**Kick-off: reception and advertising robot**

Hotels, clinics and showrooms want a robot that greets visitors, leads them to a room, shows advertising on the way and carries a parcel or some papers. We plan 1,000 a year.

**What it must do**
- Show advertising on an 18.5 inch portrait screen. A second, smaller touch screen on a head serves visitors, standing or seated; its angle must adjust by at least 15 degrees.
- Carry 10 kg in an open bay that is loaded from behind. The largest parcel is 250 wide, 150 deep and 400 mm high.
- Drive at 1 m/s or more on the level and climb 5 degree ramps with full load. Cross 10 mm door sills.
- Find its own way, see people and furniture around it, and never drive down a stair.
- Stop within 0.8 m from full speed on the level, fully loaded. If power fails or someone presses stop, it must brake and hold on a 5 degree ramp. Staff must still be able to wheel it away.
- Run 8 hours on a charge and recharge within 5. The floor dock is a separate project that will follow our contacts; it supplies 29.4 V and up to 8 A.

**Limits**
- Footprint within 420 x 420 mm, height within 1,150 mm, mass within 35 kg.
- People lean on such machines. A 60 N push at the top edge of the head must neither damage it nor tip it over.
- Indoor use on hard floors that are mopped damp. Transport down to -20 °C.

**How we work**
We are an electromechanical assembly shop. The project may have at most fifteen dedicated moulds and dies. Assembly is by hand with ordinary bench tools, and the battery must be replaceable in a workshop.

---

**1. What the brief asks of the wheels**

I plan for 30 kg empty and 40 kg loaded. A 5 degree ramp pulls with 40 x 9.81 x sin 5 = 34 N. On two 114 mm wheels that is 1.0 N m each, before rolling loss and acceleration. My estimate puts the empty mass centre about 70 mm behind the drive axle and 230 mm high. These two figures govern braking and tipping.

**2. Large driven wheels lead, casters follow**

Drive wheels in the middle with casters at all four corners would support the nose better. But a 50 mm caster would then meet each sill first, and the driven tyres would carry less weight. I put the driven wheels 85 mm ahead of the middle and two twin-wheel casters behind.

Only 39 mm lies between the chassis wall and the tyre, too little for a gearmotor in line with the wheel. Hub motors need no such room: 3 N m rated, 8 peak, 200 rpm, or 1.19 m/s.

Each motor hangs on a milled aluminium arm, 70 mm from pivot to axle. The wheel can rise 10 mm and drop 5, so both tyres stay on uneven floor. The spring stands directly over the axle and gives 82 N at ride height (5.5 mm x 14.9 N/mm). The wheel's middle stands 42.5 mm outboard of the arm's. If the loaded robot lands on one wheel, its 392 N bring 17 N m, or 98 MPa in the 12 mm shoulder screw. A 25 mm deep bore in the welded pivot bar takes that moment, not the thread.

**3. Braking without a nosedive**

The empty robot lifts its casters at about 70/230 g, or 3 m/s². Braking is therefore limited to 1.5 N m a wheel: 2 x 1.5/0.057 = 53 N, or 1.8 m/s² empty and 1.3 loaded. Spring-applied brakes give the same torque when current fails or the stop button cuts it. A release button on the roof feeds both brake coils straight from the battery and opens the drive relay, so staff can wheel the robot but it cannot drive. It lies 0.76 m over the floor and works only while a hand holds it down. A latching one on the base's deck, at 140 mm, would leave the robot free to roll down a ramp.

**4. Tipping: two stops, and a target I miss**

Tipping forward about the axle begins at 0.07 m x 294 N = 21 N m, about 21 N at head height. An acetal skid under the nose and a heel on the skirt catch the lean. The skid's tip is 14 mm over the floor, to pass sills. It raises the overturning moment to about 0.13 x 294 = 38 N m.

Holding 60 N would need such stops some 220 mm from the mass centre on every side. My 374 x 368 mm base is too small for that. Using the spare 5 kg as ballast adds only about 6 N m. On a 420 x 420 mm base, 60 N at 1 m still needs 60/(35 x 9.81) = 0.175 m of lever. The edge lies at 0.21, but the lean onto stops 14 mm high and 95 mm from the wheels takes 0.23 x 14/95 = 0.034, which leaves no margin. So the wheels must move out sideways and the stops on every side, the ballast must centre the mass, and a lower, flatter head must end at about 0.9 m: 0.157 m needed against 0.176. A tipping test must confirm it, and the loaded stop grows to 0.73 m.

**5. A folded pan as backbone**

A welded tube frame would need separate trays for battery and motor driver. A pan of 4 mm steel is tray and frame in one: 112 mm wide inside for a 105 mm battery, with flanges that carry the deck. Bolted shelves carry casters and boards. A wall on each shelf keeps tyre spray off its board.

The battery holds 25.2 V x 20 Ah = 504 Wh, which allows a mean of 63 W over 8 hours.

**6. Seeing all round, and down**

A lidar behind a nose window would be blind to the rear. I split the body from the base by a slot about 30 mm high, and the lidar looks out of it. Two 13 mm round posts cross the slot in front. Behind, two flat posts, 54 x 18, point roughly at the lidar, so they cast little shadow. Their hollow middles carry the leads.

Two depth sensors look down through the slot for stairs, with an estimated view from 0.2 to 1.1 m beyond the skirt. Two short-range sensors check the floor under the nose.

**7. A C-shaped body leaves the bay open**

Posts at the rear corners would stiffen the roof but obstruct loading. Instead, two 20 x 20 x 1.5 steel uprights stand behind the display, and roof arms reach back to the neck. The 60 N push puts about 21 N m in each upright at its lower display hole: 45 MPa, low for S235.

The display tray bolts to these uprights. The touch glass lies on foam tape with 1 mm of play at each side and 1.5 at each end. At -20 °C the ABS shell takes back about 0.7 mm of each end gap.

**8. A head set by hand**

A motor would add a drive and a pinch point for an angle that staff seldom change. Disc springs give about 1.8 N m of friction, so a touch 100 mm from the pivot can reach 18 N before the head moves. Pins limit the travel to 18 degrees. The cast aluminium neck is hollow for two leads.

**Making the pieces**
- Eight injection moulds: skirt, under cover, body shell, liner, chin panel, light guide, head shell and mount cover. At 1,000 a year they give curved skins with bosses and lips in one piece; walls need draft and openings must follow the pull of the mould or of a slide.
- Neck: investment cast, then machined at foot and pivot. Rear posts: sawn from an extrusion with screw ports. These need one die each.
- Foam and slide strips: three steel-rule dies. The total is thirteen tools.
- Pan, deck, shelves, brackets and display tray: laser-cut sheet, bent where needed. The 4 mm chassis steel takes M4 threads directly.
- Arms milled; front posts, spring guides and pivot bar turned; frame tubes sawn and welded in a jig.
- Head bezel and lid: cut from plastic sheet, with no mould. Bay mat and its edge: cut from rubber sheet and strip with a knife, with no die.

**Bought parts and cables**
- Bought: hub motors with brakes, casters, battery, motor driver, computers, lidar, cameras, displays, speakers, switches and fasteners.
- Base, body and head have separate harnesses, joined by three keyed connectors of 10, 12 and 6 ways and a USB-C lead from the display's board to the head. Motor leads have slack for the arms' travel. There are no hoses.

**Assembly and service**
1. Weld the pivot bar into the pan, ream and coat it. Fit the driver, then the arms with their motors.
2. Bolt on shelves, casters and boards; seat the springs; fit the deck with posts and lidar, then the lid.
3. Bolt the welded frame to the posts and join its plugs. Add the display, lower the shell over it, then fit chin panel and glass.
4. Fit the head on its neck, tie the leads, glue the mat into the liner, hook the liner in and screw it down.
5. Slide in the battery from behind and clamp it. Skirt and nose skid go on last, so the base stays open for wiring.

To change the battery, raise the robot, remove skid, skirt and strap, and unplug the leads of pack and contacts.

**Check against the brief**
- Footprint: met, 374 x 368 mm; the wider base must stay within 420 with its tolerances. Height: met, 1,006 mm against 1,150 with the head at its most upright.
- Mass: 30 kg estimated against 35; to be weighed. The ballast fills that limit, so whatever base and battery gain must come off it.
- Screens: met, 18.5 inch, and 18 degrees of head travel against 15.
- Parcel: size met. The bay is 475 mm high over its mat at the robot's middle, and about 170 mm deep in front of the mat's edge; its open sides leave room for the width. The 10 kg bear on a foam cushion and a steel bearer under that floor; to be tested. That floor falls 4 degrees to the rear, and slopes 9 on a ramp. With a start at 0.3 m/s² a parcel there needs a friction of 0.19, which a smooth box may not find on bare ABS. Braking in reverse on the level, with a light parcel, asks for tan 4° + 1.8/9.81 = 0.25. A 3 mm rubber mat with an 8 mm high rear edge is meant to keep it in; its grip must be tested, also in turns, as the sides have no edge.
- Speed: met, 1.19 m/s against 1. Ramp: motors met, 1.0 N m for the slope against 3 rated; grip not shown. Loaded and nose up, the tyres carry about 155 N, and 138 in a start at 0.3 m/s². That start needs a friction of 46/138 = 0.33 before rolling loss, to be measured on damp floors before release.
- Stopping: 0.54 m plus 0.12 m for 0.1 s of delay, 0.66 m loaded; to be tested. Down a 5 degree ramp only 53 - 34 = 19 N remains, so the controller keeps the robot to 0.75 m/s there, to stop in 0.7 m; with the ballast, to about 0.6 m/s.
- Holding on 5 degrees: brakes met, 53 N against 34; the tyres need a friction of 34/155 = 0.22, to be measured likewise.
- Sills of 10 mm: missed from a standstill when loaded. A caster of 25 mm radius needs 1.33 times its load, about 250 N for both, which exceeds the tyres' grip. With a run-up: to be tested. The robot therefore backs off and takes each sill at about 0.5 m/s: loaded, it then carries 5 J, and lifting both casters takes 188 x 0.01 = 1.9 J, plus what the impact costs. The buyer must be asked whether a run-up will do; the answer isn't in yet. Casters of 75 mm would still need 0.93 x 188 = 175 N from a standstill, and find no room to swivel beside the pan.
- 60 N on the head: uprights strong enough by calculation; head shell and pivot to be tested. Tipping missed: the braked robot overturns at an estimated 27 to 38 N, depending on direction. At rest on the level the wheels hold only 0.5 N m each, so 18 N from the front or behind rolls it away first.
- Finding its way, seeing people and furniture, and stairs: to be tested, also with table tops, as the lidar scans only one plane.
- Wheeling by hand: met through the release button while the battery has charge; letting go brakes. With a flat battery it is missed until a charger is plugged into the base's socket. The release therefore needs a small reserve battery of its own, whose cells, charging and place are still to be worked out. On a slope someone must hold the robot.
- 8 hours: likely missed. Recharge: to be tested. Running time is tight: at their ratings the electronics and the released brakes alone take about 60 W. That leaves 3 W for driving, so the battery must grow to at least 25 Ah: 79 W, for 0.6 kg more. A fifth cell in each of its seven groups makes the pack about 30 mm longer, and the pan has no room for that between the pivot bar and the leads behind the pack; the wider base must make it. Whether the 19 W left then cover driving, converter losses and ageing must be measured. Its bulk charge takes 25/8 = 3.1 hours, plus taper and whatever the robot draws.
- Damp floors and -20 °C: to be tested.
- Tools: met, thirteen of fifteen. Workshop battery change: met, but slow: ten screws, and the 105 x 87 mm pack slides out of a channel of 112 x 92. Hand assembly with bench tools: not shown; suppliers must still be found for welding, coating and clinching.

The model that follows doesn't yet have the wider base with its ballast and stops on every side, the lower head, the larger battery or the brake release's reserve battery. All four hold up its release: base and head for safety, the two batteries for the brief.

design.py (build123d, millimetres) builds the pieces and their assembly, and ends with product, the parts list, where each made piece names the folder of its shop programs. Its other words: bodies: what moves as one, the first standing still; joins: how the copies of a body hold; joints: a tree, each at 0 in the pose drawn; stops: copies that meet at the end of a range; rolls: how it runs on the floor; springs: their two ends; cables: drawn only; order: each copy with the way it comes from, and how far; show: about six seconds of the product at work; along: threaded on before the wire is fixed; carries: the load of its use; yearly: how many are made in a year; spec: the ratings, loads, sizes and flows of such a product; drives: what moves each axis; tools: tool points with their payload. Part 1 of 4:

FILE: design.py
"""Reception and advertising robot: two braked hub motors on sprung arms, two casters, an 18.5 inch display and a head tablet."""

from functools import cache
from math import atan2, cos, degrees, radians, sin, sqrt, tan

from build123d import *


UP = (Align.CENTER, Align.CENTER, Align.MIN)
DOWN = (Align.CENTER, Align.CENTER, Align.MAX)
SIDES = (1, -1)  # left, right; the robot drives toward -y
CLEAR = {2: 2.4, 3: 3.4, 4: 4.5, 5: 5.5, 6: 6.6, 10: 10.5}  # clearance holes of metric screws
PITCH = {2: 0.4, 3: 0.5, 4: 0.7, 5: 0.8, 6: 1.0, 10: 1.5}
DRAFT = 1


def pairs(*spots):
    """Each spot and its mirror image across the centre plane."""
    return [(side * x, *rest) for x, *rest in spots for side in SIDES]


def grid(across, along, x=0, y=0):
    return [(x + i * across / 2, y + j * along / 2) for i in SIDES for j in SIDES]


def slope(angle):
    return tan(radians(angle))


# ---- Skirt
SKIRT_LOW, SKIRT_TOP, SKIRT_WALL, SKIRT_ROUND = 30, 140, 3, 9
BASE_PLAN = dict(half=187, widest=0, front=-184, nose=155, front_bow=28, front_r=48, rear=184, tail=155, rear_bow=28, rear_r=48)
SKIRT_ROWS = [(SKIRT_LOW, 9, 2.5, 19), (58, 4, 1.5, 11), (86, 1.6, 1, 5.6), (113, 0.6, 0.5, 2), (SKIRT_TOP, 0, 0, 0)]  # height; how far sides, front and rear draw in
SKIRT_SCREWS = pairs((30, -22), (30, 112), (46, -146))
DIMPLE_D, DIMPLE_BORE, DIMPLE_SEAT = 15, 9.5, 4
CONTACT_PAD, CONTACT_Y, CONTACT_X, CONTACT_LOW = (38, 36, 6), 143, 9, 26
HEEL_Y, HEEL_TOP, HEEL_R = 169, 54, 1.5  # the contacts' pad runs back to the tail, as a heel that catches the robot when it is tipped backward
HEEL_RIBS, HEEL_RIB, HEEL_RIB_GAP = pairs((6, 174.5), (18, 174.5)), (1.3, 10), 0.5  # on the rear wall, they lead the heel's load into the deck's edge
SWITCH_AT, SWITCH_WELL = (96, 145), 23.5  # the main switch lies flush in the lid, behind the left rear post
CHARGE_AT, CHARGE_WELL = (68, 158), 15.5  # beside it lies the socket for a charger's angled plug
LID_T, LID_GAP, LID_SINK = 3, 0.6, 6.8

# ---- Wheels
WHEEL_D, WHEEL_W, HUB_D, TRACK, AXLE_Y = 114, 40, 84, 238, -85
AXLE_Z = WHEEL_D / 2
WHEEL_WELL, ARM_WELL, ARM_WELL_X = (52, 116, 8), (44, 64, 6), 83
CASTER_X, CASTER_Y, CASTER_D, CASTER_W, CASTER_H, CASTER_TRAIL = 110, 92, 50, 48, 61, 19  # the right one mirrors the left
CASTER_WELL, CASTER_WELL_TAPER = 113, 25  # it narrows upward as the hood does, and leaves that 3.7 of room or more as it swivels
BRAKE_D, BRAKE_L = 56, 10.5  # the brake's coil housing, on the motor's inner side

# ---- Lidar slot
LIDAR_Y, LIDAR_D, LIDAR_TOP = -57, 50, 167
FRONT_POSTS, FRONT_POST_D = pairs((125, -118)), 13
REAR_POSTS, REAR_POST_L, REAR_POST_W, REAR_POST_TURN = pairs((141, 76)), 54, 18, 45

# ---- Body
UNDER_Z, FOOT_Z, SHELL_WALL, LEAN = 170.5, 177, 4, 10
FOOT_PLAN = dict(half=185, widest=-3, front=-171, nose=145, front_bow=0, front_r=38, rear=183, tail=157, rear_bow=27, rear_r=48)
ROOF_Z, ROOF_SLOPE, BROW_R, ROOF_EDGE_R, ROOF_TAPER = 745, 9.5, 40, 10, 7
ROOF_PLAN = dict(half=138, widest=12, nose=128, front_bow=0, front_r=11, rear=163, tail=119, rear_bow=10, rear_r=38)
FACE = Plane((0, FOOT_PLAN["front"], FOOT_Z), (1, 0, 0), (0, -cos(radians(LEAN)), sin(radians(LEAN))))  # y runs up the leaning front
ROOF = Plane((0, 0, ROOF_Z), (1, 0, 0), (0, -sin(radians(ROOF_SLOPE)), cos(radians(ROOF_SLOPE))))
BAY_FLOOR, BAY_FALL, BAY_CEILING, BAY_BACK, BAY_LEAN = 222, 4, 700.5, -127, 7  # floor and ceiling at y = 0, back at z = 0
BAY_LOW_R, BAY_HIGH_R = 95, 70
BED = Plane((0, 0, BAY_FLOOR), (1, 0, 0), (0, sin(radians(BAY_FALL)), cos(radians(BAY_FALL))))  # the bay's floor; y runs down to the rear
MAT, MAT_AT, MAT_EDGE = (240, 155, 3), 81.5, (230, 8, 8)  # rubber on the floor's straight part, with a raised rear edge that keeps the parcel in
RIM, RIM_FLOOR, LINER_WALL, LINER_EDGE_R = 10, 14, 3, 4
LINER_POCKET = [(180, 190), (300, 190), (300, 155), (320, 152.8), (650, 132.6), (675, 132.4), (700, 134), (712, 135.5), (750, 135.5)]  # height, half width
LINER_SCREWS = dict(low=(145, 324), high=(124, 586))
CEILING_SCREWS, CEILING_HOLE = pairs((120, 13)), 4  # a third pair, under the roof
LINER_SEATS, LINER_SEAT_T = dict(low=(4, 49), high=(3, 37)), 2.5  # thread, and depth behind the face
LAP_IN, LAP_H, LAP_FLOOR, LAP_LANDING, LAP_ROOF = 2.7, 3, 10, 158, 80  # the shell's lip behind the liner's edge: inset, height, and the y at which its runs begin
LINER_RIBS, LINER_RIB, RIB_PAST = pairs((146, 390), (142, 465), (137, 540), (132, 615)), (20, 2), 6  # they reach past the seam and keep the shell flush
HOOK_X, HOOK_Z, HOOK_T, HOOK_TOE, HOOK_FOOT, HOOK_ROOT, HOOK_HOLE = 45, 194.5, 2.4, (6, 4), 4, 16, 6  # two hooks hold the liner's floor down to the bearer
LINER_RISE = 5.5  # once its hooks are free, the liner leaves at this slope
PANEL_W, CHIN_T, CHIN_GAP = 240, 2, 0.5
DISPLAY_LOW, DISPLAY_TOP, CHIN_LOW = 72, 510, 14  # up the face
GLASS_T, TAPE_T, SIDE_PLAY, END_PLAY = 3, 0.5, 1, 1.5  # at -20 C the shell takes back 0.4 at each side and 0.75 at each end
LEDGE, END_LEDGE, LEDGE_T, LEDGE_ROOT, LEDGE_RAMP = 4, 8, 2, 2, 10  # the glass is taped on a ledge all round, whose lower side is the chin's lip
GLASS_SEAT, SEAT_HALF, SEAT_LOW, SEAT_TOP = GLASS_T + TAPE_T, PANEL_W / 2 + SIDE_PLAY, DISPLAY_LOW - END_PLAY, DISPLAY_TOP + END_PLAY
LEDGE_BACK, SEAT_DRAFT = GLASS_SEAT + LEDGE_T, 4  # on the leaning face, that leaves 0.7 degrees along the mould's pull
TAIL_X, TAIL_NOTCH = 22, 12  # the glass's flat tail passes the upper ledge here
SCOOP_W, SCOOP_H, SCOOP_R, SCOOP_AT, SCOOP_DEEP = 92, 39, 16, 45.5, 18
SCOOP_FOOT_W, SCOOP_FOOT_H, SCOOP_FOOT_AT, SCOOP_WINDOW, SCOOP_WINDOW_AT = 68, 3, 38.5, (58, 9), 31.5
LIGHT_AT, LIGHT_W, LIGHT_H = 529, 30, 5
LIGHT = Plane(FACE.from_local_coords((0, LIGHT_AT, 0)), (1, 0, 0), (0, -1, 0))
EYE_W, EYE_H, EYE_HEIGHTS = 28, 11, (188, 750)  # the rear infrared windows
EYE_REACH = 150
STOP_AT, RELEASE_AT = (88, 119), (-88, 119)  # on the roof; the brake release is held down by a hand that pushes the robot
NECK_Y, NECK_W, NECK_T = 96, 50, 22
COLLAR, COLLAR_H, COLLAR_IN = (72, 43), 5, 5
UNDER_WALL, UNDER_CHAMFER, LIP_IN, LIP_T, LIP_H = 2.5, 11.5, 4.8, 2, 2.5
UNDER_SCREWS = pairs((85, -157), (163, -66), (168, 40), (35, 168))
UNDER_HOLE = 4  # for M3, with room for the moulding's shrinkage
SHELL_SCREWS = dict(side=pairs((169, 22)), rear=pairs((58, 165)))  # driven from above, through the open bay
FLOOR_T, FLOOR_IN = 3, 8
FLOOR_TOP = FOOT_Z + FLOOR_T
NECK_FOOT, ROOF_SCREWS = 738, pairs((45, NECK_Y))
BOSS_D, BOSS_PILOT = 8, 2.8  # for 3.5 tapping screws
SPEAKERS, SPEAKER_CUT, SPEAKER_PITCH = pairs((108, -66)), 46, 42

# ---- Head
HEAD_TILT, HEAD_AT = 28, (0, 37.5, 897)
HEAD = Plane(HEAD_AT, (1, 0, 0), (0, -cos(radians(HEAD_TILT)), sin(radians(HEAD_TILT))))
HEAD_W, HEAD_H, HEAD_R, HEAD_T, HEAD_WALL = 315, 241, 33, 16, 2.5
HEAD_FRONT_R, HEAD_BACK_R, HEAD_DRAFT = 2, 7, 2
HOUSING, HOUSING_DEEP, HOUSING_R, HOUSING_EDGE_R = (285, 111), 39, 18, 5
TONGUE_W, TONGUE_BACK_W, TONGUE_DEEP = 155, 140, 35
BEZEL_T, BEZEL_IN, BEZEL_LEDGE = 2, 2.8, 1.6
BEZEL_RIB, BEZEL_RIBS = (40, 1.5), pairs((24, 100), (105, 100), (105, -100))
SCREEN, SCREEN_R, SCREEN_AT, SCREEN_GAP = (293, 165), 7, 2, 1.1  # 13.3 inch, 16:9
SCREEN_BACK, SCREEN_RIBS, SCREEN_SIDE_RIBS = 7, pairs((25, 84), (112, -78)), pairs((146, 32), (146, -28))  # the screen's back bears on these ribs
CAMERA_AT, CAMERA_D = 110, 5
MIC_PITCH, MIC_PORT, MIC_BOARD_T, MIC_RIBS, MIC_RIB_L = 37.5, 1, 1, pairs((6, 111), (37, 111)), 12
SENSOR_AT, SENSOR_WINDOWS = -97, [(-31, 11, 11), (-11, 17, 12), (16, 11, 11)]  # x, width, height
WAKE_AT = 33
MOUNT, MOUNT_AT, MOUNT_H, MOUNT_R, MOUNT_WALL = (95, 48), -20, 16, 13, 2
MOUNT_NOTCH_R = 9  # the notch follows the neck's oval
MOUNT_NOTCH, MOUNT_SCREWS = 18.5, pairs((35, 13.5))  # from the pivot
HEAD_PLATE_DEEP, HEAD_PLATE_T, HEAD_BOSSES = 11, 4, grid(244, 70)
PIVOT_DEEP, NECK_BEND, NECK_EYE_D, NECK_EYE_W = 41, 24, 28, 50.4
PIVOT = HEAD.from_local_coords((0, MOUNT_AT, -PIVOT_DEEP))

# ---- Chassis
SHEET = 4  # an M4 thread is one diameter long in it
PAN_LOW, PAN_HALF, PAN_FLANGE, PAN_FRONT, PAN_REAR = 37, 60, 86, -168, 130
PAN_FLOOR, DECK_TOP = PAN_LOW + SHEET, SKIRT_TOP - LID_T
DECK_T, DECK_IN = 4, 4.5
DECK_LOW = DECK_TOP - DECK_T
DECK_SCREWS, LID_SCREWS = pairs((75, -125), (75, -24), (75, 110)), pairs((140, -32), (120, 131), (45, -160))
GROMMETS, GROMMET_HOLE = [(-12, 104), (-124, 106)], 20  # y, z
MOTOR_WINDOW, MOTOR_WINDOW_TOP, MOTOR_WINDOW_IN = 20, 75, 46
MOTOR_LEAD_D, MOTOR_TIE = 5, (-146, 79)  # y, z
TIE_W, TIE_T, TIE_PITCH, TIE_HOLE = 2.5, 1, 8, 3.5
SHELF_FRONT, SHELF_REAR, SHELF_OUT, SHELF_TOP, SHELF_CORNER = 4, 112, 168, 96, 40
SHELF_SCREWS = [(y, 82) for y in (20, 58, 96)]
SPLASH_X, SPLASH_W, SPLASH_TOP = 127.5, 65, 124  # a wall on each shelf keeps the tyre's spray off the board
BATTERY, BATTERY_FRONT, BATTERY_TAB = (105, 130, 87), 4, (50, 30)  # 28 cells of 21 x 70, standing in five staggered rows
BATTERY_PAD, BATTERY_PAD_X, BATTERY_PAD_Z = (12, 120, 1.5), 40, 100  # it slides on two strips
BATTERY_CUSHION = (*BATTERY_PAD[:2], 5)  # film-faced foam on walls and deck takes up 3.5 of room at each side and above; the pack's round edges lead in
END_PAD, PAD_FITTED = (50, 20, 3), 2  # foam at both ends, which the strap squeezes by a third
BATTERY_Y, BATTERY_LOW, BATTERY_REAR = BATTERY_FRONT + BATTERY[1] / 2, PAN_FLOOR + BATTERY_PAD[2], BATTERY_FRONT + BATTERY[1]
BATTERY_GLANDS, PULL_LOOP, PULL_LOOP_AT = dict(power=(38, 100), data=(-38, 112)), (16, 18, 34), (-38, 80)  # x, z on its rear
END_PAD_Z = PAN_LOW + BATTERY_TAB[1] - END_PAD[1] / 2
STRAP_BACK = BATTERY_REAR + PAD_FITTED + SHEET
PAD_R = 4
STRAP_END, STRAP_SCREWS, STRAP_SLOT, STRAP_WASHER_T = 169, pairs((15, 158)), 9, 0.8
DRIVER, DRIVER_Y, DRIVER_FLANGE = (80, 112, 28), -98, 9
DRIVER_SCREWS = grid(66, DRIVER[1] + DRIVER_FLANGE, y=DRIVER_Y)
BRIDGE, BRIDGE_SPACER, BRIDGE_SCREWS = (84, 60, 2), 30, grid(70, 44, y=LIDAR_Y)  # it hangs from the deck on spacers; the lidar's base stays 4 clear of the deck
LIDAR_BASE, LIDAR_LOW, LIDAR_SCREWS = (56, 56, 26), DECK_LOW - BRIDGE_SPACER, grid(43, 43, y=LIDAR_Y)
# The two cliff sensors check the floor under the nose, nearer than the front cliff camera sees: before a start, and while the robot creeps at 0.2 m/s.
CLIFF_BODY, CLIFF_LENS, CLIFF_ANGLE, CLIFF_HOLES, CLIFF_WINDOW = (12, 14, 30), (-148, 39), 45, (16, 25), (14, 15)
CLIFF = Plane((0, *CLIFF_LENS), (1, 0, 0), (0, -sin(radians(CLIFF_ANGLE)), -cos(radians(CLIFF_ANGLE))))
CLIFF_X, CLIFF_SCREWS = PAN_HALF + CLIFF_BODY[0] / 2, [tuple(CLIFF.from_local_coords((0, 0, -deep)))[1:] for deep in CLIFF_HOLES]
BOARD, BOARD_T, BOARD_AT, BOARD_HOLES, BOARD_STANDOFF = (96, 70), 1.6, (119, 39), grid(86, 60), 10
BOARD_Z = CASTER_H + BOARD_STANDOFF
BOARD_FIXINGS = [spot for x, y in pairs(BOARD_AT) for spot in grid(*(2 * size for size in BOARD_HOLES[0]), x, y)]
ACCESS_D = 7  # holes in the pan's flanges, for the driver of the boards' inner screws
POWER_PLUGS = dict(battery=(-30, -27), motors=(32, -27), charge=(-32, 29), switch=(-43.5, 14), computer=(-43.5, -7.5), body=(22, 29.5), driver=(43.5, 17.5),
                   socket=(-22, 29.5))
STANDOFF_D = 4.2  # hole for an M3 clinch standoff

# ---- Suspension
ARM_L, ARM_T, ARM_X, ARM_BOSS, ARM_TOP, ARM_END = 70, 27, 76.5, 13, 20, 97
ARM_PIVOT_Y = AXLE_Y + ARM_L
BUMP, DROOP = 8.2, 4.1  # degrees: the wheel rises 10 and drops 5
ARM_SCREW_D, ARM_SCREW_L, ARM_SCREW_FIT, ARM_SHIM_T = 12, 60, 0.02, 1  # each arm turns on an ISO 7379 shoulder screw of its own, h8, drawn to 15 N m
ARM_DISC, ARM_DISCS, ARM_DISC_FITTED = (12.2, 25, 0.7, 1.6), 4, 1.25  # in series: 430 N takes up the end play, and gives 1 N m of friction that damps the arm
BUSH = dict(bore=12, od=14, length=12, flange=20, t=1)  # sold oversize, for a press fit in 14 H7
BAR_D, BAR_PLAY, BAR_HALF = 20, 0.2, ARM_X - ARM_T / 2 - BUSH["t"]  # the pivot bar is welded through both walls of the pan
BAR_BORE, BAR_RELIEF, BAR_THREAD = 25, (12.4, 2), (10, 19, 22)  # in each end the shoulder enters a bore of 12 H7, which takes the wheel's moment off the thread
AXLE_D, AXLE_FLATS, AXLE_END = 16, 14, 64  # hub motor axle: 16 with two flats
SLOT_W, SLOT_R, CLAMP_GAP, CAP_W, CAP_T, CAP_SCREWS = 16.4, 4.2, 0.3, 24, 8, 20  # the cap's screws are drawn to 3 N m
SPRING = dict(wire=3, outer=24, coils=6, free=64.5)  # 14.9 N/mm; 82 N at ride height, 7 N at full droop
SPRINGS, SEAT_D, SEAT_DEEP = pairs((ARM_X, AXLE_Y)), 24.6, 3
SPRING_LOW = AXLE_Z + ARM_TOP - SEAT_DEEP
SPRING_L = DECK_LOW - SPRING_LOW
GUIDE_D, GUIDE_L, GUIDE_SHANK, GUIDE_BACK = 14, 38.4, (10, 24), 1
GUIDES = pairs((ARM_X, AXLE_Y + GUIDE_BACK))  # midway in the swing of the spring's seat, which goes 3 back as the wheel rises and 1 forward as it drops
BUFFER_D, BUFFER_H, BUFFER_PLATE_D, BUFFER_PLATE_T = 10, 10, 9, 1
SLEEVE_D, SLEEVE_L, SLEEVE_AT, SLEEVE_THREAD, SLEEVE_WINDOW = 12, 10, (-35, 8), 12, (20, 25, 3)  # on the arm; it runs in a window of the pan
DROOP_STOP = Vector(0, ARM_PIVOT_Y, AXLE_Z - SLEEVE_D / 2) + Vector(0, *SLEEVE_AT).rotate(Axis.X, DROOP)
POST_L, POST_THREAD, POST_SCREW_AT, POST_WAY = FOOT_Z - DECK_TOP, 15, 18, (22, 13, 2)
CONTACT_D, CONTACT_T, CONTACT_L = 13, 2, 16.5

# ---- Anti-tip skid under the nose
SKID_T, SKID_LOW, SKID_R = 12, 14, 4  # it clears a sill of 10 and the foot of a 5 degree ramp
SKID_TIP = (BASE_PLAN["front"] + SKID_R, SKID_LOW + SKID_R)  # y, z
SKID_FRONT, SKID_REAR, SKID_PLAY, SKID_RAKE = -176, -130, 0.4, (40, 45)  # its leg's front and back lean by so many degrees
SKID_SCREWS, SKID_SEAT_W = [(0, -156), (0, -138)], 24

# ---- Body frame
TUBE, TUBE_WALL, TUBE_R, FRAME_X = 20, 1.5, 2, 65
DISPLAY_DEEP, ROOF_ARM_END = 14, 128
MAGNET_D, MAGNET_T, MAGNET_Y = 12, 6, 110  # two of them hold the liner's ceiling up to the roof arms
CEILING_DEEP = (ROOF_Z - BAY_CEILING - LINER_WALL) * cos(radians(ROOF_SLOPE))
ROOF_ARM_DEEP = CEILING_DEEP - MAGNET_T - TUBE / 2
TAB_T, TAB_H = 3, 20  # an angle on each roof arm takes a screw of the ceiling
BEARER_Y, BEARER_L, CUSHION = 70, 200, (190, 18, 16)
UPRIGHT_DEEP = DISPLAY_DEEP + TUBE / 2
UPRIGHT_FOOT = Vector(0, FOOT_PLAN["front"] + FLOOR_T * slope(LEAN) + UPRIGHT_DEEP / cos(radians(LEAN)), FLOOR_TOP)
UPRIGHT_L = (ROOF.to_local_coords(UPRIGHT_FOOT).Z + ROOF_ARM_DEEP) / -FACE.y_dir.dot(ROOF.z_dir)
KNEE = UPRIGHT_FOOT + FACE.y_dir * UPRIGHT_L
KNEE_MITRE = (90 - LEAN - ROOF_SLOPE) / 2
ROOF_ARM_L = round((ROOF_ARM_END - KNEE.Y) / ROOF.y_dir.Y)
RUNNER_FRONT = UPRIGHT_FOOT.Y + TUBE / 2 * (slope(LEAN) + 1 / cos(radians(LEAN)))
RUNNER_L, VENT_D = BEARER_Y - TUBE / 2 - RUNNER_FRONT, 4.5
RAIL_W, RAIL_END, RAIL_SEAT, RAIL_RAMP = 16, 6, 12, 17
RAIL_FRONT, RAIL_T = DISPLAY_DEEP + TUBE, {name: d for name, (d, _) in LINER_SEATS.items()}  # each as thick as its screws
LANES, LANE_D = dict(head=26, light=42, stop=88, data=-42, eye=-88), 3.5  # the leads that are tied to both rails
NECK_PLATE, NECK_SCREW_X, NECK_BORE = (2 * FRAME_X - TUBE, 52, 5), 17, 16
DISPLAY_MID = (DISPLAY_LOW + DISPLAY_TOP) / 2
PANEL = (248, 426, 6)  # outline of a narrow-border 18.5 inch module, whose active area is 230.4 x 409.6; it stands 3.5 behind the glass, which a push of 250 N bends by 1.4
TRAY, TRAY_WINDOW, TRAY_WINDOWS = (230, 433, 1.5), (90, 110), (-120, 120)
TRAY_FLANGE = DISPLAY_DEEP - LEDGE_BACK - 0.5  # at both ends, 0.5 behind the glass's ledge
PANEL_BACK = DISPLAY_DEEP - TRAY[2]
DISPLAY_STUDS, STUD_D, STUD_L = grid(2 * FRAME_X, 300, y=DISPLAY_MID), 4, 25
VIDEO_BOARD, VIDEO_SCREWS, VIDEO_STANDOFF, VIDEO_SLOT = (70, 90), grid(60, 80, y=DISPLAY_MID), 6, ((6, 36), 42)
VIDEO_DEEP = PANEL_BACK + VIDEO_STANDOFF
SOCKET_L, SOCKET_H, PLUG_L, SOCKET_Y, HEAD_SOCKET_Y = 17, 10, 14, -10, 20  # Micro-Fit 3.0 in-line housings, and where their mouths lie
WAYS = dict(Body=10, Data=12, Head=6)
DEPTH_CAMERA, DEPTH_SCREWS, DEPTH_BACK = (62, 16, 18), 32, 2.8
DEPTH_TILT = degrees(atan2(SCOOP_FOOT_AT - SCOOP_FOOT_H / 2 - SCOOP_AT + SCOOP_H / 2, SCOOP_DEEP)) - LEAN  # it looks up, so far ahead of plumb
DEPTH_AXIS = Vector(0, 0, 1).rotate(Axis.X, DEPTH_TILT)
DEPTH = Plane(FACE.from_local_coords((0, SCOOP_WINDOW_AT, -SCOOP_DEEP / 2)) - DEPTH_AXIS * DEPTH_BACK, (1, 0, 0), DEPTH_AXIS)
BRACKET_T, BRACKET_W, BRACKET_FOOT, BRACKET_SCREWS = 2, 50, -113, pairs((19.5, -120))
LEG = Plane(DEPTH.from_local_coords((0, DEPTH_CAMERA[1] / 2, 0)), (1, 0, 0), -DEPTH.y_dir)  # the front of the bracket's leg; y runs up it
LEG_TOP, REAR_LEG_TOP, LEG_FORK, LEAD_NOTCH = -1, -14, -23, 6
# A cliff camera at each end looks out through the lidar's slot, 21 degrees down. It sees drops and low things on the floor from 0.2 to 1.1 m beyond the skirt, and 0.16 m
# outboard of each tyre at the least. The robot drives no faster than it can stop on floor that it has seen: with 40 kg and 0.1 s of delay, 0.67 m from 1.2 m/s.
CLIFF_CAMERA, CLIFF_CAMERA_AT, CLIFF_CAMERA_SCREWS = (24, 9, 6), -34, pairs((8.5, 0))
PLATE_WAY, COVER_WAY = (27, -145, -117), (56, -158, -130)  # width, and y from and to
ENDS = (Rot(0, 0, 0), Rot(0, 0, 180))  # front, rear
LIGHT_FLANGE, LIGHT_BACK, LIGHT_SCREWS, LIGHT_BOARD = (54, 13, 2), 11.5, pairs((20, 0)), (60, 14)
LIGHT_PLUG = 9
EYE_BODY, EYE_NOSE = (36, 13, 12), 4.6
EYE_FRONTS = (182.2, 163.7)

# ---- Head pivot and electronics
EAR_T, EAR_R, EAR_BASE, WASHER_T, CLINCH_D = 2.5, 10.5, 28, 1, 5.4
DISC, DISCS, DISC_FITTED = (8.2, 16, 0.6, 1.05), 3, 0.7  # in series on each side: 420 N, which gives 1.8 N m of friction in all
EAR_IN = NECK_EYE_W / 2 + WASHER_T
TILT_RANGE, STOP_PIN_R, STOP_PIN = (-5, 13), 10.5, (3, 16)
STOP_SLOT_W, STOP_PLAY = 3.8, 0.1  # the ISO 8752 pin is driven in through the slot at its free size, 3.5
PIVOT_L = 12
PIVOT_SEAT = EAR_IN + EAR_T + DISCS * DISC_FITTED - PIVOT_L  # where the shoulder screw seats
TILT_SCREWS = grid(30, 16, y=MOUNT_AT)
PLATE_BACK = -HEAD_PLATE_DEEP - HEAD_PLATE_T
HEAD_PLATE = (262, 88)
HEAD_BOARD, HEAD_BOARD_AT, HEAD_BOARD_STANDOFF = (66, 62), (80, 0), 8
HEAD_BOARD_HOLES = grid(58, 54, *HEAD_BOARD_AT)
FLEX_SLOT, HEAT_PAD = ((24, 6), (80, 37)), (40, 36, 5)
FACE_CAMERA, FACE_CAMERA_X, MIC_BAR = (70, 16, 20), -7.5, (150, 10, 4)
ANTENNAS, ANTENNA = pairs((95, 85)), (50, 14, 0.4)
BUTTON = dict(barrel=19, head=22, head_h=2, face=16, travel=2.5, thread=12, depth=21, tab=6, nut=22)
JACK = dict(neck=12, flange=13.8, flange_h=2, length=14, tab=4.5, nut=14)
WAKE = dict(barrel=8, head=11, head_h=1.2, face=6.6, travel=1, thread=8, depth=12, tab=3, nut=10)

# ---- Holes that are drilled and tapped: thread, its depth, drilled depth
POST_END, GUIDE_ENDS = (6, POST_THREAD, 17), ((5, 12, 15), (4, 12, 15))
UPRIGHT_BORES = [(v - FACE.to_local_coords(UPRIGHT_FOOT).Y, CLEAR[5], CLEAR[5]) for x, v in DISPLAY_STUDS if x > 0]
BEARER_BORES, BEARER_BORE_HIGH = [(BEARER_L / 2 + side * HOOK_X, HOOK_HOLE) for side in SIDES], HOOK_Z - FLOOR_TOP - TUBE / 2
DEPTH_SCREW_DEEP = 7
NECK_FOOT_HOLE, NECK_EYE_HOLE, NECK_EYE_BORE, STOP_PIN_DEEP = (5, 14, 17), (6, 19, 21), 8.1, 14
NECK_KNEE = Vector(0, NECK_Y, PIVOT.Z - NECK_BEND + 7.5)
NECK_SLANT = Vector(0, -1, 1).normalized()
NECK_WAYS = [((0, NECK_Y, NECK_FOOT), (0, 0, -1), NECK_KNEE.Z - NECK_FOOT), (NECK_KNEE + NECK_SLANT * 48, NECK_SLANT, 48)]


# ======== Outer forms

def plan(half, widest, front, nose, front_bow, front_r, rear, tail, rear_bow, rear_r, inset=0):
    """A plan of four bowed sides with round corners."""
    ahead, behind = front + front_bow, rear - rear_bow
    with BuildSketch(mode=Mode.PRIVATE) as outline:
        with BuildLine():
            if front_bow:
                ThreePointArc((-nose, ahead), (0, front), (nose, ahead))
            else:
                Line((-nose, ahead), (nose, ahead))
            ThreePointArc((nose, ahead), (half, widest), (tail, behind))
            ThreePointArc((tail, behind), (0, rear), (-tail, behind))
            ThreePointArc((-tail, behind), (-half, widest), (-nose, ahead))
        make_face()
        fillet(outline.vertices().group_by(Axis.Y)[0], front_r)
        fillet(outline.vertices().group_by(Axis.Y)[-1], rear_r)
        if inset:
            offset(amount=-inset)
    sides = outline.sketch.face().outer_wire().edges()
    return Face(Wire([e if e.geom_type == GeomType.LINE else Edge.make_three_point_arc(e @ 0, e @ 0.5, e @ 1) for e in sides]))


def level(z):
    return Plane.XY.offset(z)


@cache
def skirt_form(inset=0):
    """The skirt as a solid, or the room within it."""
    with BuildPart(mode=Mode.PRIVATE) as form:
        sections = []
        for z, side, front, rear in SKIRT_ROWS:
            row = dict(BASE_PLAN, front=BASE_PLAN["front"] + front, rear=BASE_PLAN["rear"] - rear, **{k: BASE_PLAN[k] - side for k in ("half", "nose", "tail")})
            sections.append(level(z + inset * ((z == SKIRT_LOW) + (z == SKIRT_TOP))) * plan(**row, inset=inset))
        loft(sections)
        fillet(form.faces().sort_by(Axis.Z)[0].edges(), SKIRT_ROUND - inset)
    return form.part


@cache
def tower(inset=0):
    """The body before the bay is cut out: it tapers from the foot to the brow, and rounds over into the sloping roof."""
    turn = LEAN + ROOF_SLOPE
    corner = (FOOT_PLAN["front"] + (ROOF_Z - FOOT_Z) * slope(LEAN)) * cos(radians(LEAN)) / cos(radians(turn))
    centre, edge = corner + BROW_R * slope((90 - turn) / 2), ROOF_EDGE_R - inset
    sections = []
    for angle in (turn + (87 - turn) * k / 17 for k in range(18)):
        deep = BROW_R - (BROW_R - inset) * sin(radians(angle))
        rounding = edge - sqrt(edge ** 2 - max(ROOF_EDGE_R - deep, 0) ** 2)
        narrow = rounding + (BROW_R * (1 - sin(radians(turn))) - deep) * slope(ROOF_TAPER)
        row = dict(ROOF_PLAN, front=centre - (BROW_R - inset) * cos(radians(angle)) - inset, rear=ROOF_PLAN["rear"] - rounding)
        row.update({k: ROOF_PLAN[k] - narrow for k in ("half", "nose", "tail")})
        sections.append(ROOF.offset(-deep) * plan(**row, inset=inset))
    foot = level(FOOT_Z) * plan(**FOOT_PLAN, inset=inset)
    with BuildPart(mode=Mode.PRIVATE) as form:
        loft([foot, sections[0]], ruled=True)
        loft(sections)
        if inset:
            extrude(foot, amount=LIP_H, dir=(0, 0, -1))
    return form.part


def bay_floor(y, rim=0):
    return BAY_FLOOR - rim - y * slope(BAY_FALL)


def bay_back(z, rim=0):
    return BAY_BACK - rim + z * slope(BAY_LEAN)


def bay_ceiling(y, rim=0):
    return BAY_CEILING + rim + y * slope(ROOF_SLOPE)


@cache
def bay(rim=0, floor_rim=0, reach=260):
    """The room of the bay right across the body, grown by rim at its back and ceiling and by floor_rim at its floor."""
    ceiling = lambda y: bay_ceiling(y, rim)
    low = bay_back(bay_floor(0, floor_rim), rim) / (1 + slope(BAY_FALL) * slope(BAY_LEAN))
    high = bay_back(ceiling(0), rim) / (1 - slope(ROOF_SLOPE) * slope(BAY_LEAN))
    with BuildPart(mode=Mode.PRIVATE) as room:
        with BuildSketch(Plane.YZ) as side:
            Polygon((low, bay_floor(low, floor_rim)), (reach, bay_floor(reach, floor_rim)), (reach, ceiling(reach)), (high, ceiling(high)), align=None)
            fillet(side.vertices().sort_by(Axis.X)[0], BAY_LOW_R + rim)
            fillet(side.vertices().sort_by(Axis.Y)[-2], BAY_HIGH_R + rim)
        extrude(amount=reach, both=True)
    return room.part


def landing(y):
    """The height of the floor's lip on its two almost level runs, where the shell's screws seat."""
    start, high = (LAP_FLOOR, 0) if y < LAP_LANDING else (LAP_LANDING, LAP_H)
    return bay_floor(start, RIM_FLOOR) + high - (y - start) * slope(DRAFT / 2)


@cache
def shell_opening(inset=LAP_IN):
    """What the shell leaves to the liner; round the rear of floor and roof a lip stays, which grows out of the seam so that the slide draws."""
    rear = FOOT_PLAN["rear"] + RIM
    floor_full = LAP_FLOOR + LAP_H / (slope(BAY_FALL) - slope(DRAFT / 2))
    roof_full = LAP_ROOF + LAP_H / (slope(ROOF_SLOPE) - slope(DRAFT / 2))
    with BuildPart(mode=Mode.PRIVATE) as opening:
        add(bay(RIM, RIM_FLOOR))
        with BuildPart(mode=Mode.SUBTRACT):
            with BuildSketch(Plane.YZ):
                Polygon((0, FLOOR_TOP), (rear, FLOOR_TOP), *[(y, landing(y)) for y in (rear, LAP_LANDING, floor_full, 0)], align=None)
                Polygon((2 * LAP_ROOF - roof_full, bay_ceiling(2 * LAP_ROOF - roof_full, RIM + LAP_H)), (roof_full, bay_ceiling(roof_full, RIM - LAP_H)),
                        (rear, bay_ceiling(rear, RIM - LAP_H)), (rear, bay_ceiling(rear, RIM + LAP_H)), align=None)
            extrude(amount=rear, both=True)
            add(tower(inset), mode=Mode.INTERSECT)
    return opening.part


def chin_outline(inset=0, top=SEAT_LOW):
    """The chin's recess in the face, under the glass's."""
    with BuildSketch(mode=Mode.PRIVATE) as outline:
        with Locations((0, top)):
            Ellipse(SEAT_HALF - inset, top - CHIN_LOW + CHIN_GAP - inset)
            Rectangle(2 * PANEL_W, PANEL_W, align=(Align.CENTER, Align.MIN), mode=Mode.SUBTRACT)
    return outline.sketch.face()


def pane(half, low, top, x=0):
    """A rectangle on the face."""
    with BuildSketch(mode=Mode.PRIVATE) as outline:
        with Locations((x, low)):
            Rectangle(2 * half, top - low, align=(Align.CENTER, Align.MIN))
    return outline.sketch.face()


def post(plane, d, height, draft=DRAFT, mode=Mode.ADD):
    """A boss or core pin that stands on plane and narrows toward its tip."""
    with Locations(plane):
        Cone(d / 2, d / 2 - height * slope(draft), height, align=UP, mode=mode)


def collar(inset=0):
    at = NECK_Y / cos(radians(ROOF_SLOPE))
    with BuildPart(mode=Mode.PRIVATE) as form:
        for z in (-1 - inset - (inset > 0), COLLAR_H - inset):
            narrow = 2 * (z * COLLAR_IN / COLLAR_H + inset * sqrt(2))
            with BuildSketch(ROOF.offset(z)):
                with Locations((0, at)):
                    SlotOverall(COLLAR[0] - narrow, COLLAR[1] - narrow)
        loft()
    return form.part


# ======== Covers

def heel_form(inset=0):
    """The pad that carries the charging contacts, or the room within it."""
    width, length, radius = CONTACT_PAD
    with BuildPart(mode=Mode.PRIVATE) as form:
        with BuildSketch(level(CONTACT_LOW + inset)):
            with Locations((0, HEEL_Y - length / 2)):
                RectangleRounded(width - 2 * inset, length - 2 * inset, radius - inset)
        extrude(amount=HEEL_TOP - CONTACT_LOW - inset, taper=-3 * DRAFT)
        fillet(form.faces().sort_by(Axis.Z)[0].edges(), HEEL_R)
    return form.part


def make_skirt():
    floor = SKIRT_LOW + SKIRT_WALL
    with BuildPart() as skirt:
        add(skirt_form())
        add(heel_form())
        with BuildPart(mode=Mode.SUBTRACT):
            add(skirt_form(SKIRT_WALL))
            with BuildSketch(level(DECK_LOW - HEEL_RIB_GAP)):
                with Locations(*HEEL_RIBS):
                    Rectangle(*HEEL_RIB, align=(Align.CENTER, Align.MIN))
            extrude(amount=HEEL_TOP - DECK_LOW, taper=-DRAFT / 2, mode=Mode.SUBTRACT)
        add(heel_form(SKIRT_WALL), mode=Mode.SUBTRACT)
        for x, y in SKIRT_SCREWS:  # dimples that sink the screw heads and bear on the pan
            post(Pos(x, y, floor - 1), DIMPLE_D, PAN_LOW - floor + 1, 3 * DRAFT)
            post(Pos(x, y, SKIRT_LOW - 1), DIMPLE_BORE, PAN_LOW - DIMPLE_SEAT - SKIRT_LOW + 1, 3 * DRAFT, Mode.SUBTRACT)
        with BuildSketch(level(CONTACT_LOW - 1)):
            with Locations(*pairs((TRACK / 2, AXLE_Y))):
                RectangleRounded(*WHEEL_WELL)
            with Locations(*pairs((ARM_WELL_X, AXLE_Y))):
                RectangleRounded(*ARM_WELL)
            with Locations(*SKIRT_SCREWS, *pairs((CONTACT_X, CONTACT_Y))):
                Circle(CLEAR[4] / 2)
            with Locations(*pairs((CLIFF_X, CLIFF_LENS[0] - 1))):  # the cliff sensors look out here
                RectangleRounded(*CLIFF_WINDOW, 2, align=(Align.CENTER, Align.MAX))
            with Locations((0, SKID_FRONT - SKID_PLAY)):
                Rectangle(SKID_T + 2 * SKID_PLAY, SKID_REAR - SKID_FRONT + 2 * SKID_PLAY, align=(Align.CENTER, Align.MIN))
        extrude(amount=2 * SKIRT_ROUND, mode=Mode.SUBTRACT)
        for x, y in pairs((CASTER_X, CASTER_Y)):
            post(Pos(x, y, SKIRT_LOW), CASTER_WELL, 2 * SKIRT_ROUND, CASTER_WELL_TAPER, Mode.SUBTRACT)
    return skirt.part


def window(outline, deep):
    """An outline on the face, sunk so deep."""
    return Solid.extrude(FACE.offset(-deep) * outline, FACE.z_dir * (deep + 1))


def face_openings():
    """The seats of chin and glass, the ways through their ledges, and the notch for the glass's tail."""
    low, top = SEAT_LOW - LEDGE_ROOT, DISPLAY_TOP - END_LEDGE
    through = [chin_outline(SIDE_PLAY + LEDGE, low), pane(PANEL_W / 2 - LEDGE, low, top), pane(TAIL_NOTCH / 2, top, SEAT_TOP, TAIL_X)]
    mouth = SEAT_HALF + (GLASS_SEAT + 1) * slope(SEAT_DRAFT)
    with BuildPart(mode=Mode.PRIVATE) as seat:
        with BuildSketch(Plane(FACE.from_local_coords((0, SEAT_TOP, 0)), FACE.x_dir, -FACE.y_dir)):
            Polygon((-SEAT_HALF, -GLASS_SEAT), (SEAT_HALF, -GLASS_SEAT), (mouth, 1), (-mouth, 1), align=None)
        extrude(amount=SEAT_TOP - SEAT_LOW)
    return [window(chin_outline(), CHIN_T), seat.part, *[window(outline, LEDGE_BACK + 1) for outline in through]]


def ledge_pad():
    """The wall is set back behind the glass's seat; above it the pad runs out on a ramp, so that the core draws."""
    low, top = SEAT_LOW - LEDGE_ROOT, SEAT_TOP + LEDGE_ROOT / 2
    with BuildPart(mode=Mode.PRIVATE) as backing:
        with BuildSketch(Plane(FACE.origin, FACE.y_dir, FACE.x_dir)):
            Polygon((low, -GLASS_SEAT), (low, -LEDGE_BACK), (top, -LEDGE_BACK), (top + LEDGE_RAMP, -SHELL_WALL), (top + LEDGE_RAMP, -GLASS_SEAT), align=None)
        extrude(amount=SEAT_HALF + LEDGE_ROOT, both=True)
    return backing.part


def light_slot(reach=2 * SHELL_WALL):
    """It is open straight ahead."""
    with BuildSketch(LIGHT.offset(-SHELL_WALL - 1), mode=Mode.PRIVATE) as slot:
        SlotOverall(LIGHT_W + 0.3, LIGHT_H + 0.3)
    return Solid.extrude(slot.sketch.face(), Vector(0, -reach, 0))


def make_body_shell():
    fixings = SHELL_SCREWS["side"] + SHELL_SCREWS["rear"]
    with BuildPart() as shell:
        add(tower())
        add(collar())
        add(tower(SHELL_WALL), mode=Mode.SUBTRACT)
        add(collar(SHELL_WALL - 1), mode=Mode.SUBTRACT)
        with BuildPart(mode=Mode.PRIVATE) as bosses:
            for x, y in fixings:  # each tied to the wall by a rib
                high = bay_floor(y) - FLOOR_TOP
                post(Pos(x, y, FLOOR_TOP + high) * Rot(180, 0, 0), BOSS_D + 0.6, high, DRAFT / 2)
                with BuildSketch(Plane(Pos(x, y, FLOOR_TOP + 1) * Rot(0, 0, 90 if abs(x) < y else 90 - 90 * x / abs(x)))):
                    Rectangle(BOSS_D * 2, SHELL_WALL / 2, align=(Align.MIN, Align.CENTER))
                extrude(amount=high, taper=-DRAFT / 2)
            for x, y in ROOF_SCREWS:
                high = ROOF_Z + y * slope(ROOF_SLOPE) - NECK_FOOT
                post(Pos(x, y, NECK_FOOT + high) * Rot(180, 0, 0), BOSS_D + 0.6, high, DRAFT / 2)
            add(ledge_pad())
            add(tower(SHELL_WALL / 2), mode=Mode.INTERSECT)
        add(bosses.part)
        add(shell_opening(), mode=Mode.SUBTRACT)
        for x, y in fixings:
            post(Pos(x, y, FOOT_Z), CLEAR[3] + 0.9, bay_floor(y) - FOOT_Z, DRAFT / 2, Mode.SUBTRACT)
        for x, y in ROOF_SCREWS:
            post(Pos(x, y, NECK_FOOT), BOSS_PILOT + 0.1, ROOF_Z + y * slope(ROOF_SLOPE) - SHELL_WALL - NECK_FOOT, DRAFT / 4, Mode.SUBTRACT)
        for opening in (*face_openings(), light_slot()):
            add(opening, mode=Mode.SUBTRACT)
        with BuildSketch(Plane.XZ.offset(-EYE_REACH)):
            with Locations(*[(0, z) for z in EYE_HEIGHTS]):
                SlotOverall(EYE_W + 0.3, EYE_H + 0.3)
        extrude(amount=EYE_REACH - FOOT_PLAN["rear"] - 1, mode=Mode.SUBTRACT)
        with BuildSketch(level(NECK_FOOT)):
            with Locations((0, NECK_Y)):
                SlotOverall(NECK_W + 1, NECK_T + 1)
            with Locations(*[tuple(ROOF.from_local_coords((*at, -SHELL_WALL / 2)))[:2] for at in (STOP_AT, RELEASE_AT)]):
                Circle(BUTTON["barrel"] / 2 + 0.5)
        extrude(amount=BROW_R, mode=Mode.SUBTRACT)
    return shell.part


def liner_screw(x, z):
    """Where a screw's axis meets the bay's back, in the face's coordinates."""
    return FACE.to_local_coords(Vector(x, bay_back(z), z))

@cache
def liner_form():
    """The white slice of the body, between the shell's edge and the bay."""
    with BuildPart(mode=Mode.PRIVATE) as form:
        add(tower())
        add(bay(RIM, RIM_FLOOR), mode=Mode.INTERSECT)
        add(bay(), mode=Mode.SUBTRACT)
        fillet([e for e in form.edges() if e.geom_type != GeomType.LINE and bay().distance_to(e @ 0.5) < 0.01], LINER_EDGE_R)
    return form.part


@cache
def liner_pocket(wall=LINER_WALL):
    """The hollow behind the liner; above the floor's curve its sides run straight ahead, so that the core draws."""
    with BuildPart(mode=Mode.PRIVATE) as pocket:
        for y in (BAY_BACK, FOOT_PLAN["rear"]):
            with BuildSketch(Plane.XZ.offset(-y)):
                edge = [(x - y * slope(DRAFT), z) for z, x in LINER_POCKET]
                Polygon(*edge, *[(-x, z) for x, z in edge[::-1]], align=None)
        loft(ruled=True)
        add(tower(SHELL_WALL / 2 + 0.5), mode=Mode.INTERSECT)
        add(bay(wall, wall), mode=Mode.SUBTRACT)
    return pocket.part


def hook_outline():
    """From the toe's tip round the heel, to the root in the liner's floor and back."""
    (toe, high), front = HOOK_TOE, BEARER_Y + TUBE / 2 + 1
    root = [(y, bay_floor(y, LINER_WALL / 2)) for y in (front + HOOK_ROOT, front)]
    return [(front - toe, HOOK_Z - high / 3), (front + HOOK_FOOT, HOOK_Z - high / 2), *root, (front, HOOK_Z + high / 2), (front - toe, HOOK_Z + high / 3)]


def moulded_liner():
    with BuildPart() as liner:
        add(liner_form())
        add(liner_pocket(), mode=Mode.SUBTRACT)
        for name, spot in LINER_SCREWS.items():  # a well for each screw head, with its floor square to the screw
            d, seat = LINER_SEATS[name]
            for x, z in pairs(spot):
                floor = FACE.from_local_coords((x, liner_screw(x, z).Y, -seat))
                for width, back, lift, mode in ((2 * d + 6, -1, 0, Mode.ADD), (2 * d + 1.5, 3, LINER_SEAT_T, Mode.SUBTRACT)):
                    with BuildPart(mode=mode):
                        post(Pos(x, bay_back(z) + back, floor.Z - 1) * Rot(90, 0, 0), width, 2 * RIM)
                        split(bisect_by=FACE.offset(-seat - lift), keep=Keep.BOTTOM)
                with Locations(Pos(floor) * Rot(90, 0, 0)):
                    Cylinder(CLEAR[d] / 2 + 0.4, RIM, mode=Mode.SUBTRACT)
        for reach, inset in ((RIM - 1, SHELL_WALL / 2), (RIM + RIB_PAST, SHELL_WALL + 0.3)):  # each rib's root, then its tongue
            with BuildPart():
                for x, z in LINER_RIBS:
                    with BuildSketch(Plane.XZ.offset(-bay_back(z, LINER_WALL / 2))):
                        with Locations((x, z)):
                            Rectangle(*LINER_RIB)
                    extrude(amount=reach - LINER_WALL / 2, taper=DRAFT / 2)
                add(tower(inset), mode=Mode.INTERSECT)
        with BuildPart():  # the hooks, drafted toward their toes
            with BuildSketch(Plane.YZ):
                Polygon(*hook_outline(), align=None)
            extrude(amount=2 * HOOK_X, both=True)
            with BuildSketch(Plane.XZ.offset(-hook_outline()[2][0] - 1)):
                with Locations(*pairs((HOOK_X, HOOK_Z))):
                    Rectangle(HOOK_T, 4 * HOOK_ROOT)
            extrude(amount=2 * HOOK_ROOT, taper=DRAFT / 2, mode=Mode.INTERSECT)
    return liner.part


def make_liner():
    """The ceiling's holes lie across the mould's pull, and are drilled."""
    with BuildPart() as liner:
        add(moulded_liner())
        holes(ROOF.offset(-CEILING_DEEP), CEILING_SCREWS, CEILING_HOLE, 2 * LINER_WALL)
    return liner.part


def scoop(grow=0):
    """The hollow that the depth camera looks up out of."""
    with BuildPart(mode=Mode.PRIVATE) as form:
        with BuildSketch():
            with Locations((0, SCOOP_AT)):
                RectangleRounded(SCOOP_W + 2.5 * grow, SCOOP_H + 2.8 * grow, SCOOP_R + grow)
        with BuildSketch(level(-SCOOP_DEEP - grow)):
            with Locations((0, SCOOP_FOOT_AT)):
                RectangleRounded(SCOOP_FOOT_W + grow, SCOOP_FOOT_H + 0.8 * grow, 1 + grow / 2)
        loft()
    return form.part


def make_chin_panel():
    with BuildPart() as chin:
        extrude(chin_outline(CHIN_GAP), amount=CHIN_T, dir=(0, 0, -1))
        add(scoop(CHIN_T))
        add(scoop(), mode=Mode.SUBTRACT)
        with BuildSketch(Plane.YZ):  # the lip that the glass's lower edge is taped on
            lean, tip = LEDGE_T * slope(2 * DRAFT), DISPLAY_LOW + END_LEDGE
            Polygon((SEAT_LOW - CHIN_T, -CHIN_T), (SEAT_LOW - CHIN_T + 2 * lean, -LEDGE_BACK), (tip, -LEDGE_BACK), (tip, -GLASS_SEAT), (SEAT_LOW + lean, -GLASS_SEAT), (SEAT_LOW, -CHIN_T), align=None)
        extrude(amount=PANEL_W / 2 - LEDGE - 1, both=True)
        with BuildSketch():
            with Locations((0, SCOOP_WINDOW_AT)):
                SlotOverall(*SCOOP_WINDOW)
        extrude(amount=-2 * SCOOP_DEEP, mode=Mode.SUBTRACT)
    return chin.part


def rear_post_place(x, y):
    """The flat posts point at the lidar, so that they cast the least shadow."""
    return Pos(x, y) * Rot(0, 0, REAR_POST_TURN if x > 0 else 180 - REAR_POST_TURN)


def post_openings(play):
    with Locations(*FRONT_POSTS):
        Circle(FRONT_POST_D / 2 + play, mode=Mode.SUBTRACT)
    with Locations(*[rear_post_place(*at) for at in REAR_POSTS]):
        SlotOverall(REAR_POST_L + 2 * play, REAR_POST_W + 2 * play, mode=Mode.SUBTRACT)


def camera_ways(width, start, end, mode):
    with Locations(*ENDS):
        with Locations((0, start)):
            RectangleRounded(width, end - start, 3, align=(Align.CENTER, Align.MIN), mode=mode)


def make_under_cover():
    floor = UNDER_Z + UNDER_WALL
    foot = lambda z, inset: level(z) * plan(**FOOT_PLAN, inset=inset)
    with BuildPart() as cover:
        loft([foot(UNDER_Z, UNDER_CHAMFER), foot(FOOT_Z - 1, 0.5), foot(FOOT_Z, 0.4)], ruled=True)
        loft([foot(FOOT_Z, LIP_IN), foot(FOOT_Z + LIP_H, LIP_IN + 0.4)])
        loft([foot(floor, UNDER_CHAMFER + 1), foot(FOOT_Z - 0.8, LIP_IN + LIP_T + 0.2), foot(FOOT_Z + LIP_H, LIP_IN + LIP_T)], ruled=True, mode=Mode.SUBTRACT)
        for x, y in UNDER_SCREWS:
            post(Pos(x, y, floor - 0.5), 13, FOOT_Z - floor + 0.5, 3 * DRAFT)
            post(Pos(x, y, UNDER_Z - 1), 8.6, FOOT_Z - UNDER_WALL - UNDER_Z + 1, 2 * DRAFT, Mode.SUBTRACT)
        with BuildSketch(level(UNDER_Z - 1)):
            with Locations(*UNDER_SCREWS):
                Circle(UNDER_HOLE / 2)
            with Locations(*FRONT_POSTS):
                Circle(FRONT_POST_D / 2 + 0.5)
            with Locations(*[rear_post_place(*at) for at in REAR_POSTS]):
                SlotOverall(REAR_POST_L + 1, REAR_POST_W + 1)
            with Locations(*SPEAKERS):  # grilles
                with GridLocations(0, 7, 1, 5):
                    SlotOverall(32, 3)
            camera_ways(*COVER_WAY, Mode.ADD)  # the cliff cameras look out here
        extrude(amount=FOOT_Z - UNDER_Z + 2, mode=Mode.SUBTRACT)
    return cover.part


@cache
def head_form(inset=0):
    """The head's back as a solid, or the room within it: the slab, the raised housing and the tongue under it."""
    with BuildPart(mode=Mode.PRIVATE) as form:
        side = inset and inset + BEZEL_LEDGE * inset / HEAD_WALL
        with BuildSketch(level(-HEAD_FRONT_R)):
            RectangleRounded(HEAD_W - 2 * side, HEAD_H - 2 * side, HEAD_R - side)
        extrude(amount=HEAD_FRONT_R + inset - HEAD_T, taper=HEAD_DRAFT)
        fillet(form.faces().sort_by(Axis.Z)[0].edges(), HEAD_BACK_R - side)
        with BuildSketch(level(-HEAD_T / 2)):
            RectangleRounded(HOUSING[0] - 2 * inset, HOUSING[1] - 2 * inset, HOUSING_R - inset)
        extrude(amount=HEAD_T / 2 + inset - HOUSING_DEEP, taper=HEAD_DRAFT)
        fillet(form.faces().sort_by(Axis.Z)[0].edges(), HOUSING_EDGE_R - inset)
        for deep, width in ((HEAD_T / 2, TONGUE_W + 6), (TONGUE_DEEP - inset, TONGUE_BACK_W)):
            with BuildSketch(level(-deep)):
                with Locations((0, -HEAD_H / 2 + 0.6 + side + deep * slope(HEAD_DRAFT))):
                    RectangleRounded(width - 2.2 * inset, HEAD_H / 2 - deep, 4 - inset, align=(Align.CENTER, Align.MIN))
        loft()
    return form.part


def make_head_shell():
    back = HEAD_WALL - HOUSING_DEEP
    with BuildPart() as shell:
        add(head_form())
        with BuildSketch(level(-HEAD_FRONT_R)):
            RectangleRounded(HEAD_W, HEAD_H, HEAD_R)
        extrude(amount=HEAD_FRONT_R)
        fillet(shell.faces().sort_by(Axis.Z)[-1].edges(), HEAD_FRONT_R - 0.1)
        with BuildSketch():  # seat of the bezel
            RectangleRounded(HEAD_W - 2 * BEZEL_IN + 0.5, HEAD_H - 2 * BEZEL_IN + 0.5, HEAD_R - BEZEL_IN + 0.25)
        extrude(amount=-BEZEL_T, taper=DRAFT, mode=Mode.SUBTRACT)
        add(head_form(HEAD_WALL), mode=Mode.SUBTRACT)
        for spots, size, deep in ((BEZEL_RIBS, BEZEL_RIB, BEZEL_T), (SCREEN_RIBS, BEZEL_RIB, SCREEN_BACK), (SCREEN_SIDE_RIBS, BEZEL_RIB[::-1], SCREEN_BACK),
                                  (MIC_RIBS, (BEZEL_RIB[1], MIC_RIB_L), BEZEL_T + MIC_BOARD_T)):  # ribs back bezel, screen and microphones, where a hand pushes
            with BuildSketch(level(HEAD_WALL - HEAD_T - 0.5)):
                with Locations(*spots):
                    Rectangle(*size)
            extrude(amount=HEAD_T - HEAD_WALL - deep + 0.5, taper=DRAFT / 2)
        high = -HEAD_PLATE_DEEP - HEAD_PLATE_T - back
        for x, y in HEAD_BOSSES:
            post(Pos(x, y, back - 0.5), 7, high + 0.5, DRAFT / 2)
            post(Pos(x, y, back + high) * Rot(180, 0, 0), 2.4, high - 1, DRAFT / 4, Mode.SUBTRACT)
        with BuildSketch(level(back + 1)):
            with Locations((0, MOUNT_AT)):  # way in for the tilt bracket and its pivot screws
                RectangleRounded(61, 38, 4)
                SlotOverall(82, 16)
                with Locations(*MOUNT_SCREWS):
                    Circle(1.25)
            with Locations((0, WAKE_AT)):
                Circle(WAKE["barrel"] / 2 + 0.15)
        extrude(amount=-HEAD_WALL - 2, mode=Mode.SUBTRACT)
    return shell.part


def make_head_bezel():
    with BuildPart() as bezel:
        with BuildSketch():
            RectangleRounded(HEAD_W - 2 * BEZEL_IN, HEAD_H - 2 * BEZEL_IN, HEAD_R - BEZEL_IN)
            with Locations((0, SCREEN_AT)):
                RectangleRounded(SCREEN[0] + 2 * SCREEN_GAP, SCREEN[1] + 2 * SCREEN_GAP, SCREEN_R + SCREEN_GAP, mode=Mode.SUBTRACT)
            with Locations((0, CAMERA_AT)):
                Circle(CAMERA_D / 2, mode=Mode.SUBTRACT)
                with GridLocations(MIC_PITCH, 0, 4, 1):  # sound ports
                    Circle(MIC_PORT / 2, mode=Mode.SUBTRACT)
            for x, width, height in SENSOR_WINDOWS:
                with Locations((x, SENSOR_AT)):
                    SlotOverall(width, height, mode=Mode.SUBTRACT) if width > height else Circle(width / 2, mode=Mode.SUBTRACT)
        extrude(amount=BEZEL_T)
    return bezel.part


def mount_form(inset=0):
    with BuildPart(mode=Mode.PRIVATE) as form:
        with BuildSketch():
            SlotOverall(MOUNT[0] - 2 * inset, MOUNT[1] - 2 * inset)
        extrude(amount=MOUNT_H - inset, taper=3 * DRAFT)
        fillet(form.faces().sort_by(Axis.Z)[-1].edges(), MOUNT_R - inset)
    return form.part


def make_mount_cover():
    """Dome over the tilt pivot; it stands on z = 0, and its notch opens toward +y."""
    with BuildPart() as cover:
        add(mount_form())
        add(mount_form(MOUNT_WALL), mode=Mode.SUBTRACT)
        with BuildPart():
            for x, y in MOUNT_SCREWS:
                post(Pos(x, -y, MOUNT_H) * Rot(180, 0, 0), 5, MOUNT_H)
            add(mount_form(MOUNT_WALL / 2), mode=Mode.INTERSECT)
        for x, y in MOUNT_SCREWS:
            post(Pos(x, -y, 0), 1.8, MOUNT_H / 2 + 0.5, DRAFT / 4, Mode.SUBTRACT)
        with BuildSketch():
            with Locations((0, -MOUNT_NOTCH)):
                RectangleRounded(NECK_W + 1.4, MOUNT[1] * 2, MOUNT_NOTCH_R, align=(Align.CENTER, Align.MIN))
        extrude(amount=MOUNT_H, taper=-DRAFT, mode=Mode.SUBTRACT)
    return cover.part


@cache
def neck_form(stock=0):
    """The neck as cast: a flat oval that rises, bends forward and ends in the pivot's eye; stock lies on the foot and the eye's cheeks."""
    with BuildPart(mode=Mode.PRIVATE) as form:
        with BuildLine(Plane.YZ) as spine:
            FilletPolyline((NECK_Y, NECK_FOOT - stock), (NECK_Y, PIVOT.Z), (PIVOT.Y, PIVOT.Z), radius=NECK_BEND)
        with BuildSketch(level(NECK_FOOT - stock)):
            with Locations((0, NECK_Y)):
                SlotOverall(NECK_W, NECK_T)
        sweep(path=spine.wire())
        with Locations(Pos(PIVOT) * Rot(0, 90, 0)):
            Cylinder(NECK_EYE_D / 2, NECK_EYE_W + 2 * stock)
    return form.part


def aimed(at, way):
    """A place whose z points along way."""
    return Plane(at, z_dir=way).location


def tapped(place, d, thread, drilled):
    """A tapped hole that goes in along -z of place, with its core hole and the drill's point."""
    core = (d - PITCH[d]) / 2
    with Locations(place):
        Cylinder(d / 2, thread, align=DOWN, mode=Mode.SUBTRACT)
        Cylinder(core, drilled, align=DOWN, mode=Mode.SUBTRACT)
        with Locations((0, 0, -drilled)):
            Cone(0, core, core / slope(59), align=DOWN, mode=Mode.SUBTRACT)


def make_neck():
    with BuildPart() as neck:
        add(neck_form())
        for at, way, depth in NECK_WAYS:  # two bores that meet carry the head's leads round the bend
            with Locations(aimed(at, way)):
                Cylinder(NECK_BORE / 2, depth, align=DOWN, mode=Mode.SUBTRACT)
                with Locations((0, 0, -depth)):
                    Cone(0, NECK_BORE / 2, NECK_BORE / 2 / slope(59), align=DOWN, mode=Mode.SUBTRACT)
        for side in SIDES:
            tapped(aimed((side * NECK_SCREW_X, NECK_Y, NECK_FOOT), (0, 0, -1)), *NECK_FOOT_HOLE)
            cheek = aimed(PIVOT + (side * NECK_EYE_W / 2, 0, 0), (side, 0, 0))
            tapped(cheek, *NECK_EYE_HOLE)
            with Locations(cheek):
                Cylinder(NECK_EYE_BORE / 2, NECK_EYE_W / 2 - PIVOT_SEAT, align=DOWN, mode=Mode.SUBTRACT)
            with Locations(Pos(HEAD.z_dir * STOP_PIN_R) * cheek):
                Cylinder(STOP_PIN[0] / 2, STOP_PIN_DEEP, align=DOWN, mode=Mode.SUBTRACT)
    return neck.part


# ======== Chassis

def strip(t, *points):
    """The section of a sheet t thick along a centre line, bent to an inside radius of t."""
    points = [Vector(p) for p in points]
    normals = [(b - a).normalized().rotate(Axis.Z, 90) for a, b in zip(points, points[1:])]
    out = [(a + b) * (t / 2 / (1 + a.dot(b))) for a, b in zip(normals[:1] + normals, normals + normals[-1:])]
    section = Face(Wire.make_polygon([p - o for p, o in zip(points, out)] + [p + o for p, o in zip(points, out)][::-1]))
    for k in range(1, len(points) - 1):
        inward = out[k] if normals[k - 1].cross(normals[k]).Z > 0 else -out[k]
        for corner, radius in ((points[k] + inward, t), (points[k] - inward, 2 * t)):
            section = section.fillet_2d(radius, [section.vertices().sort_by_distance(corner)[0]])
    return section
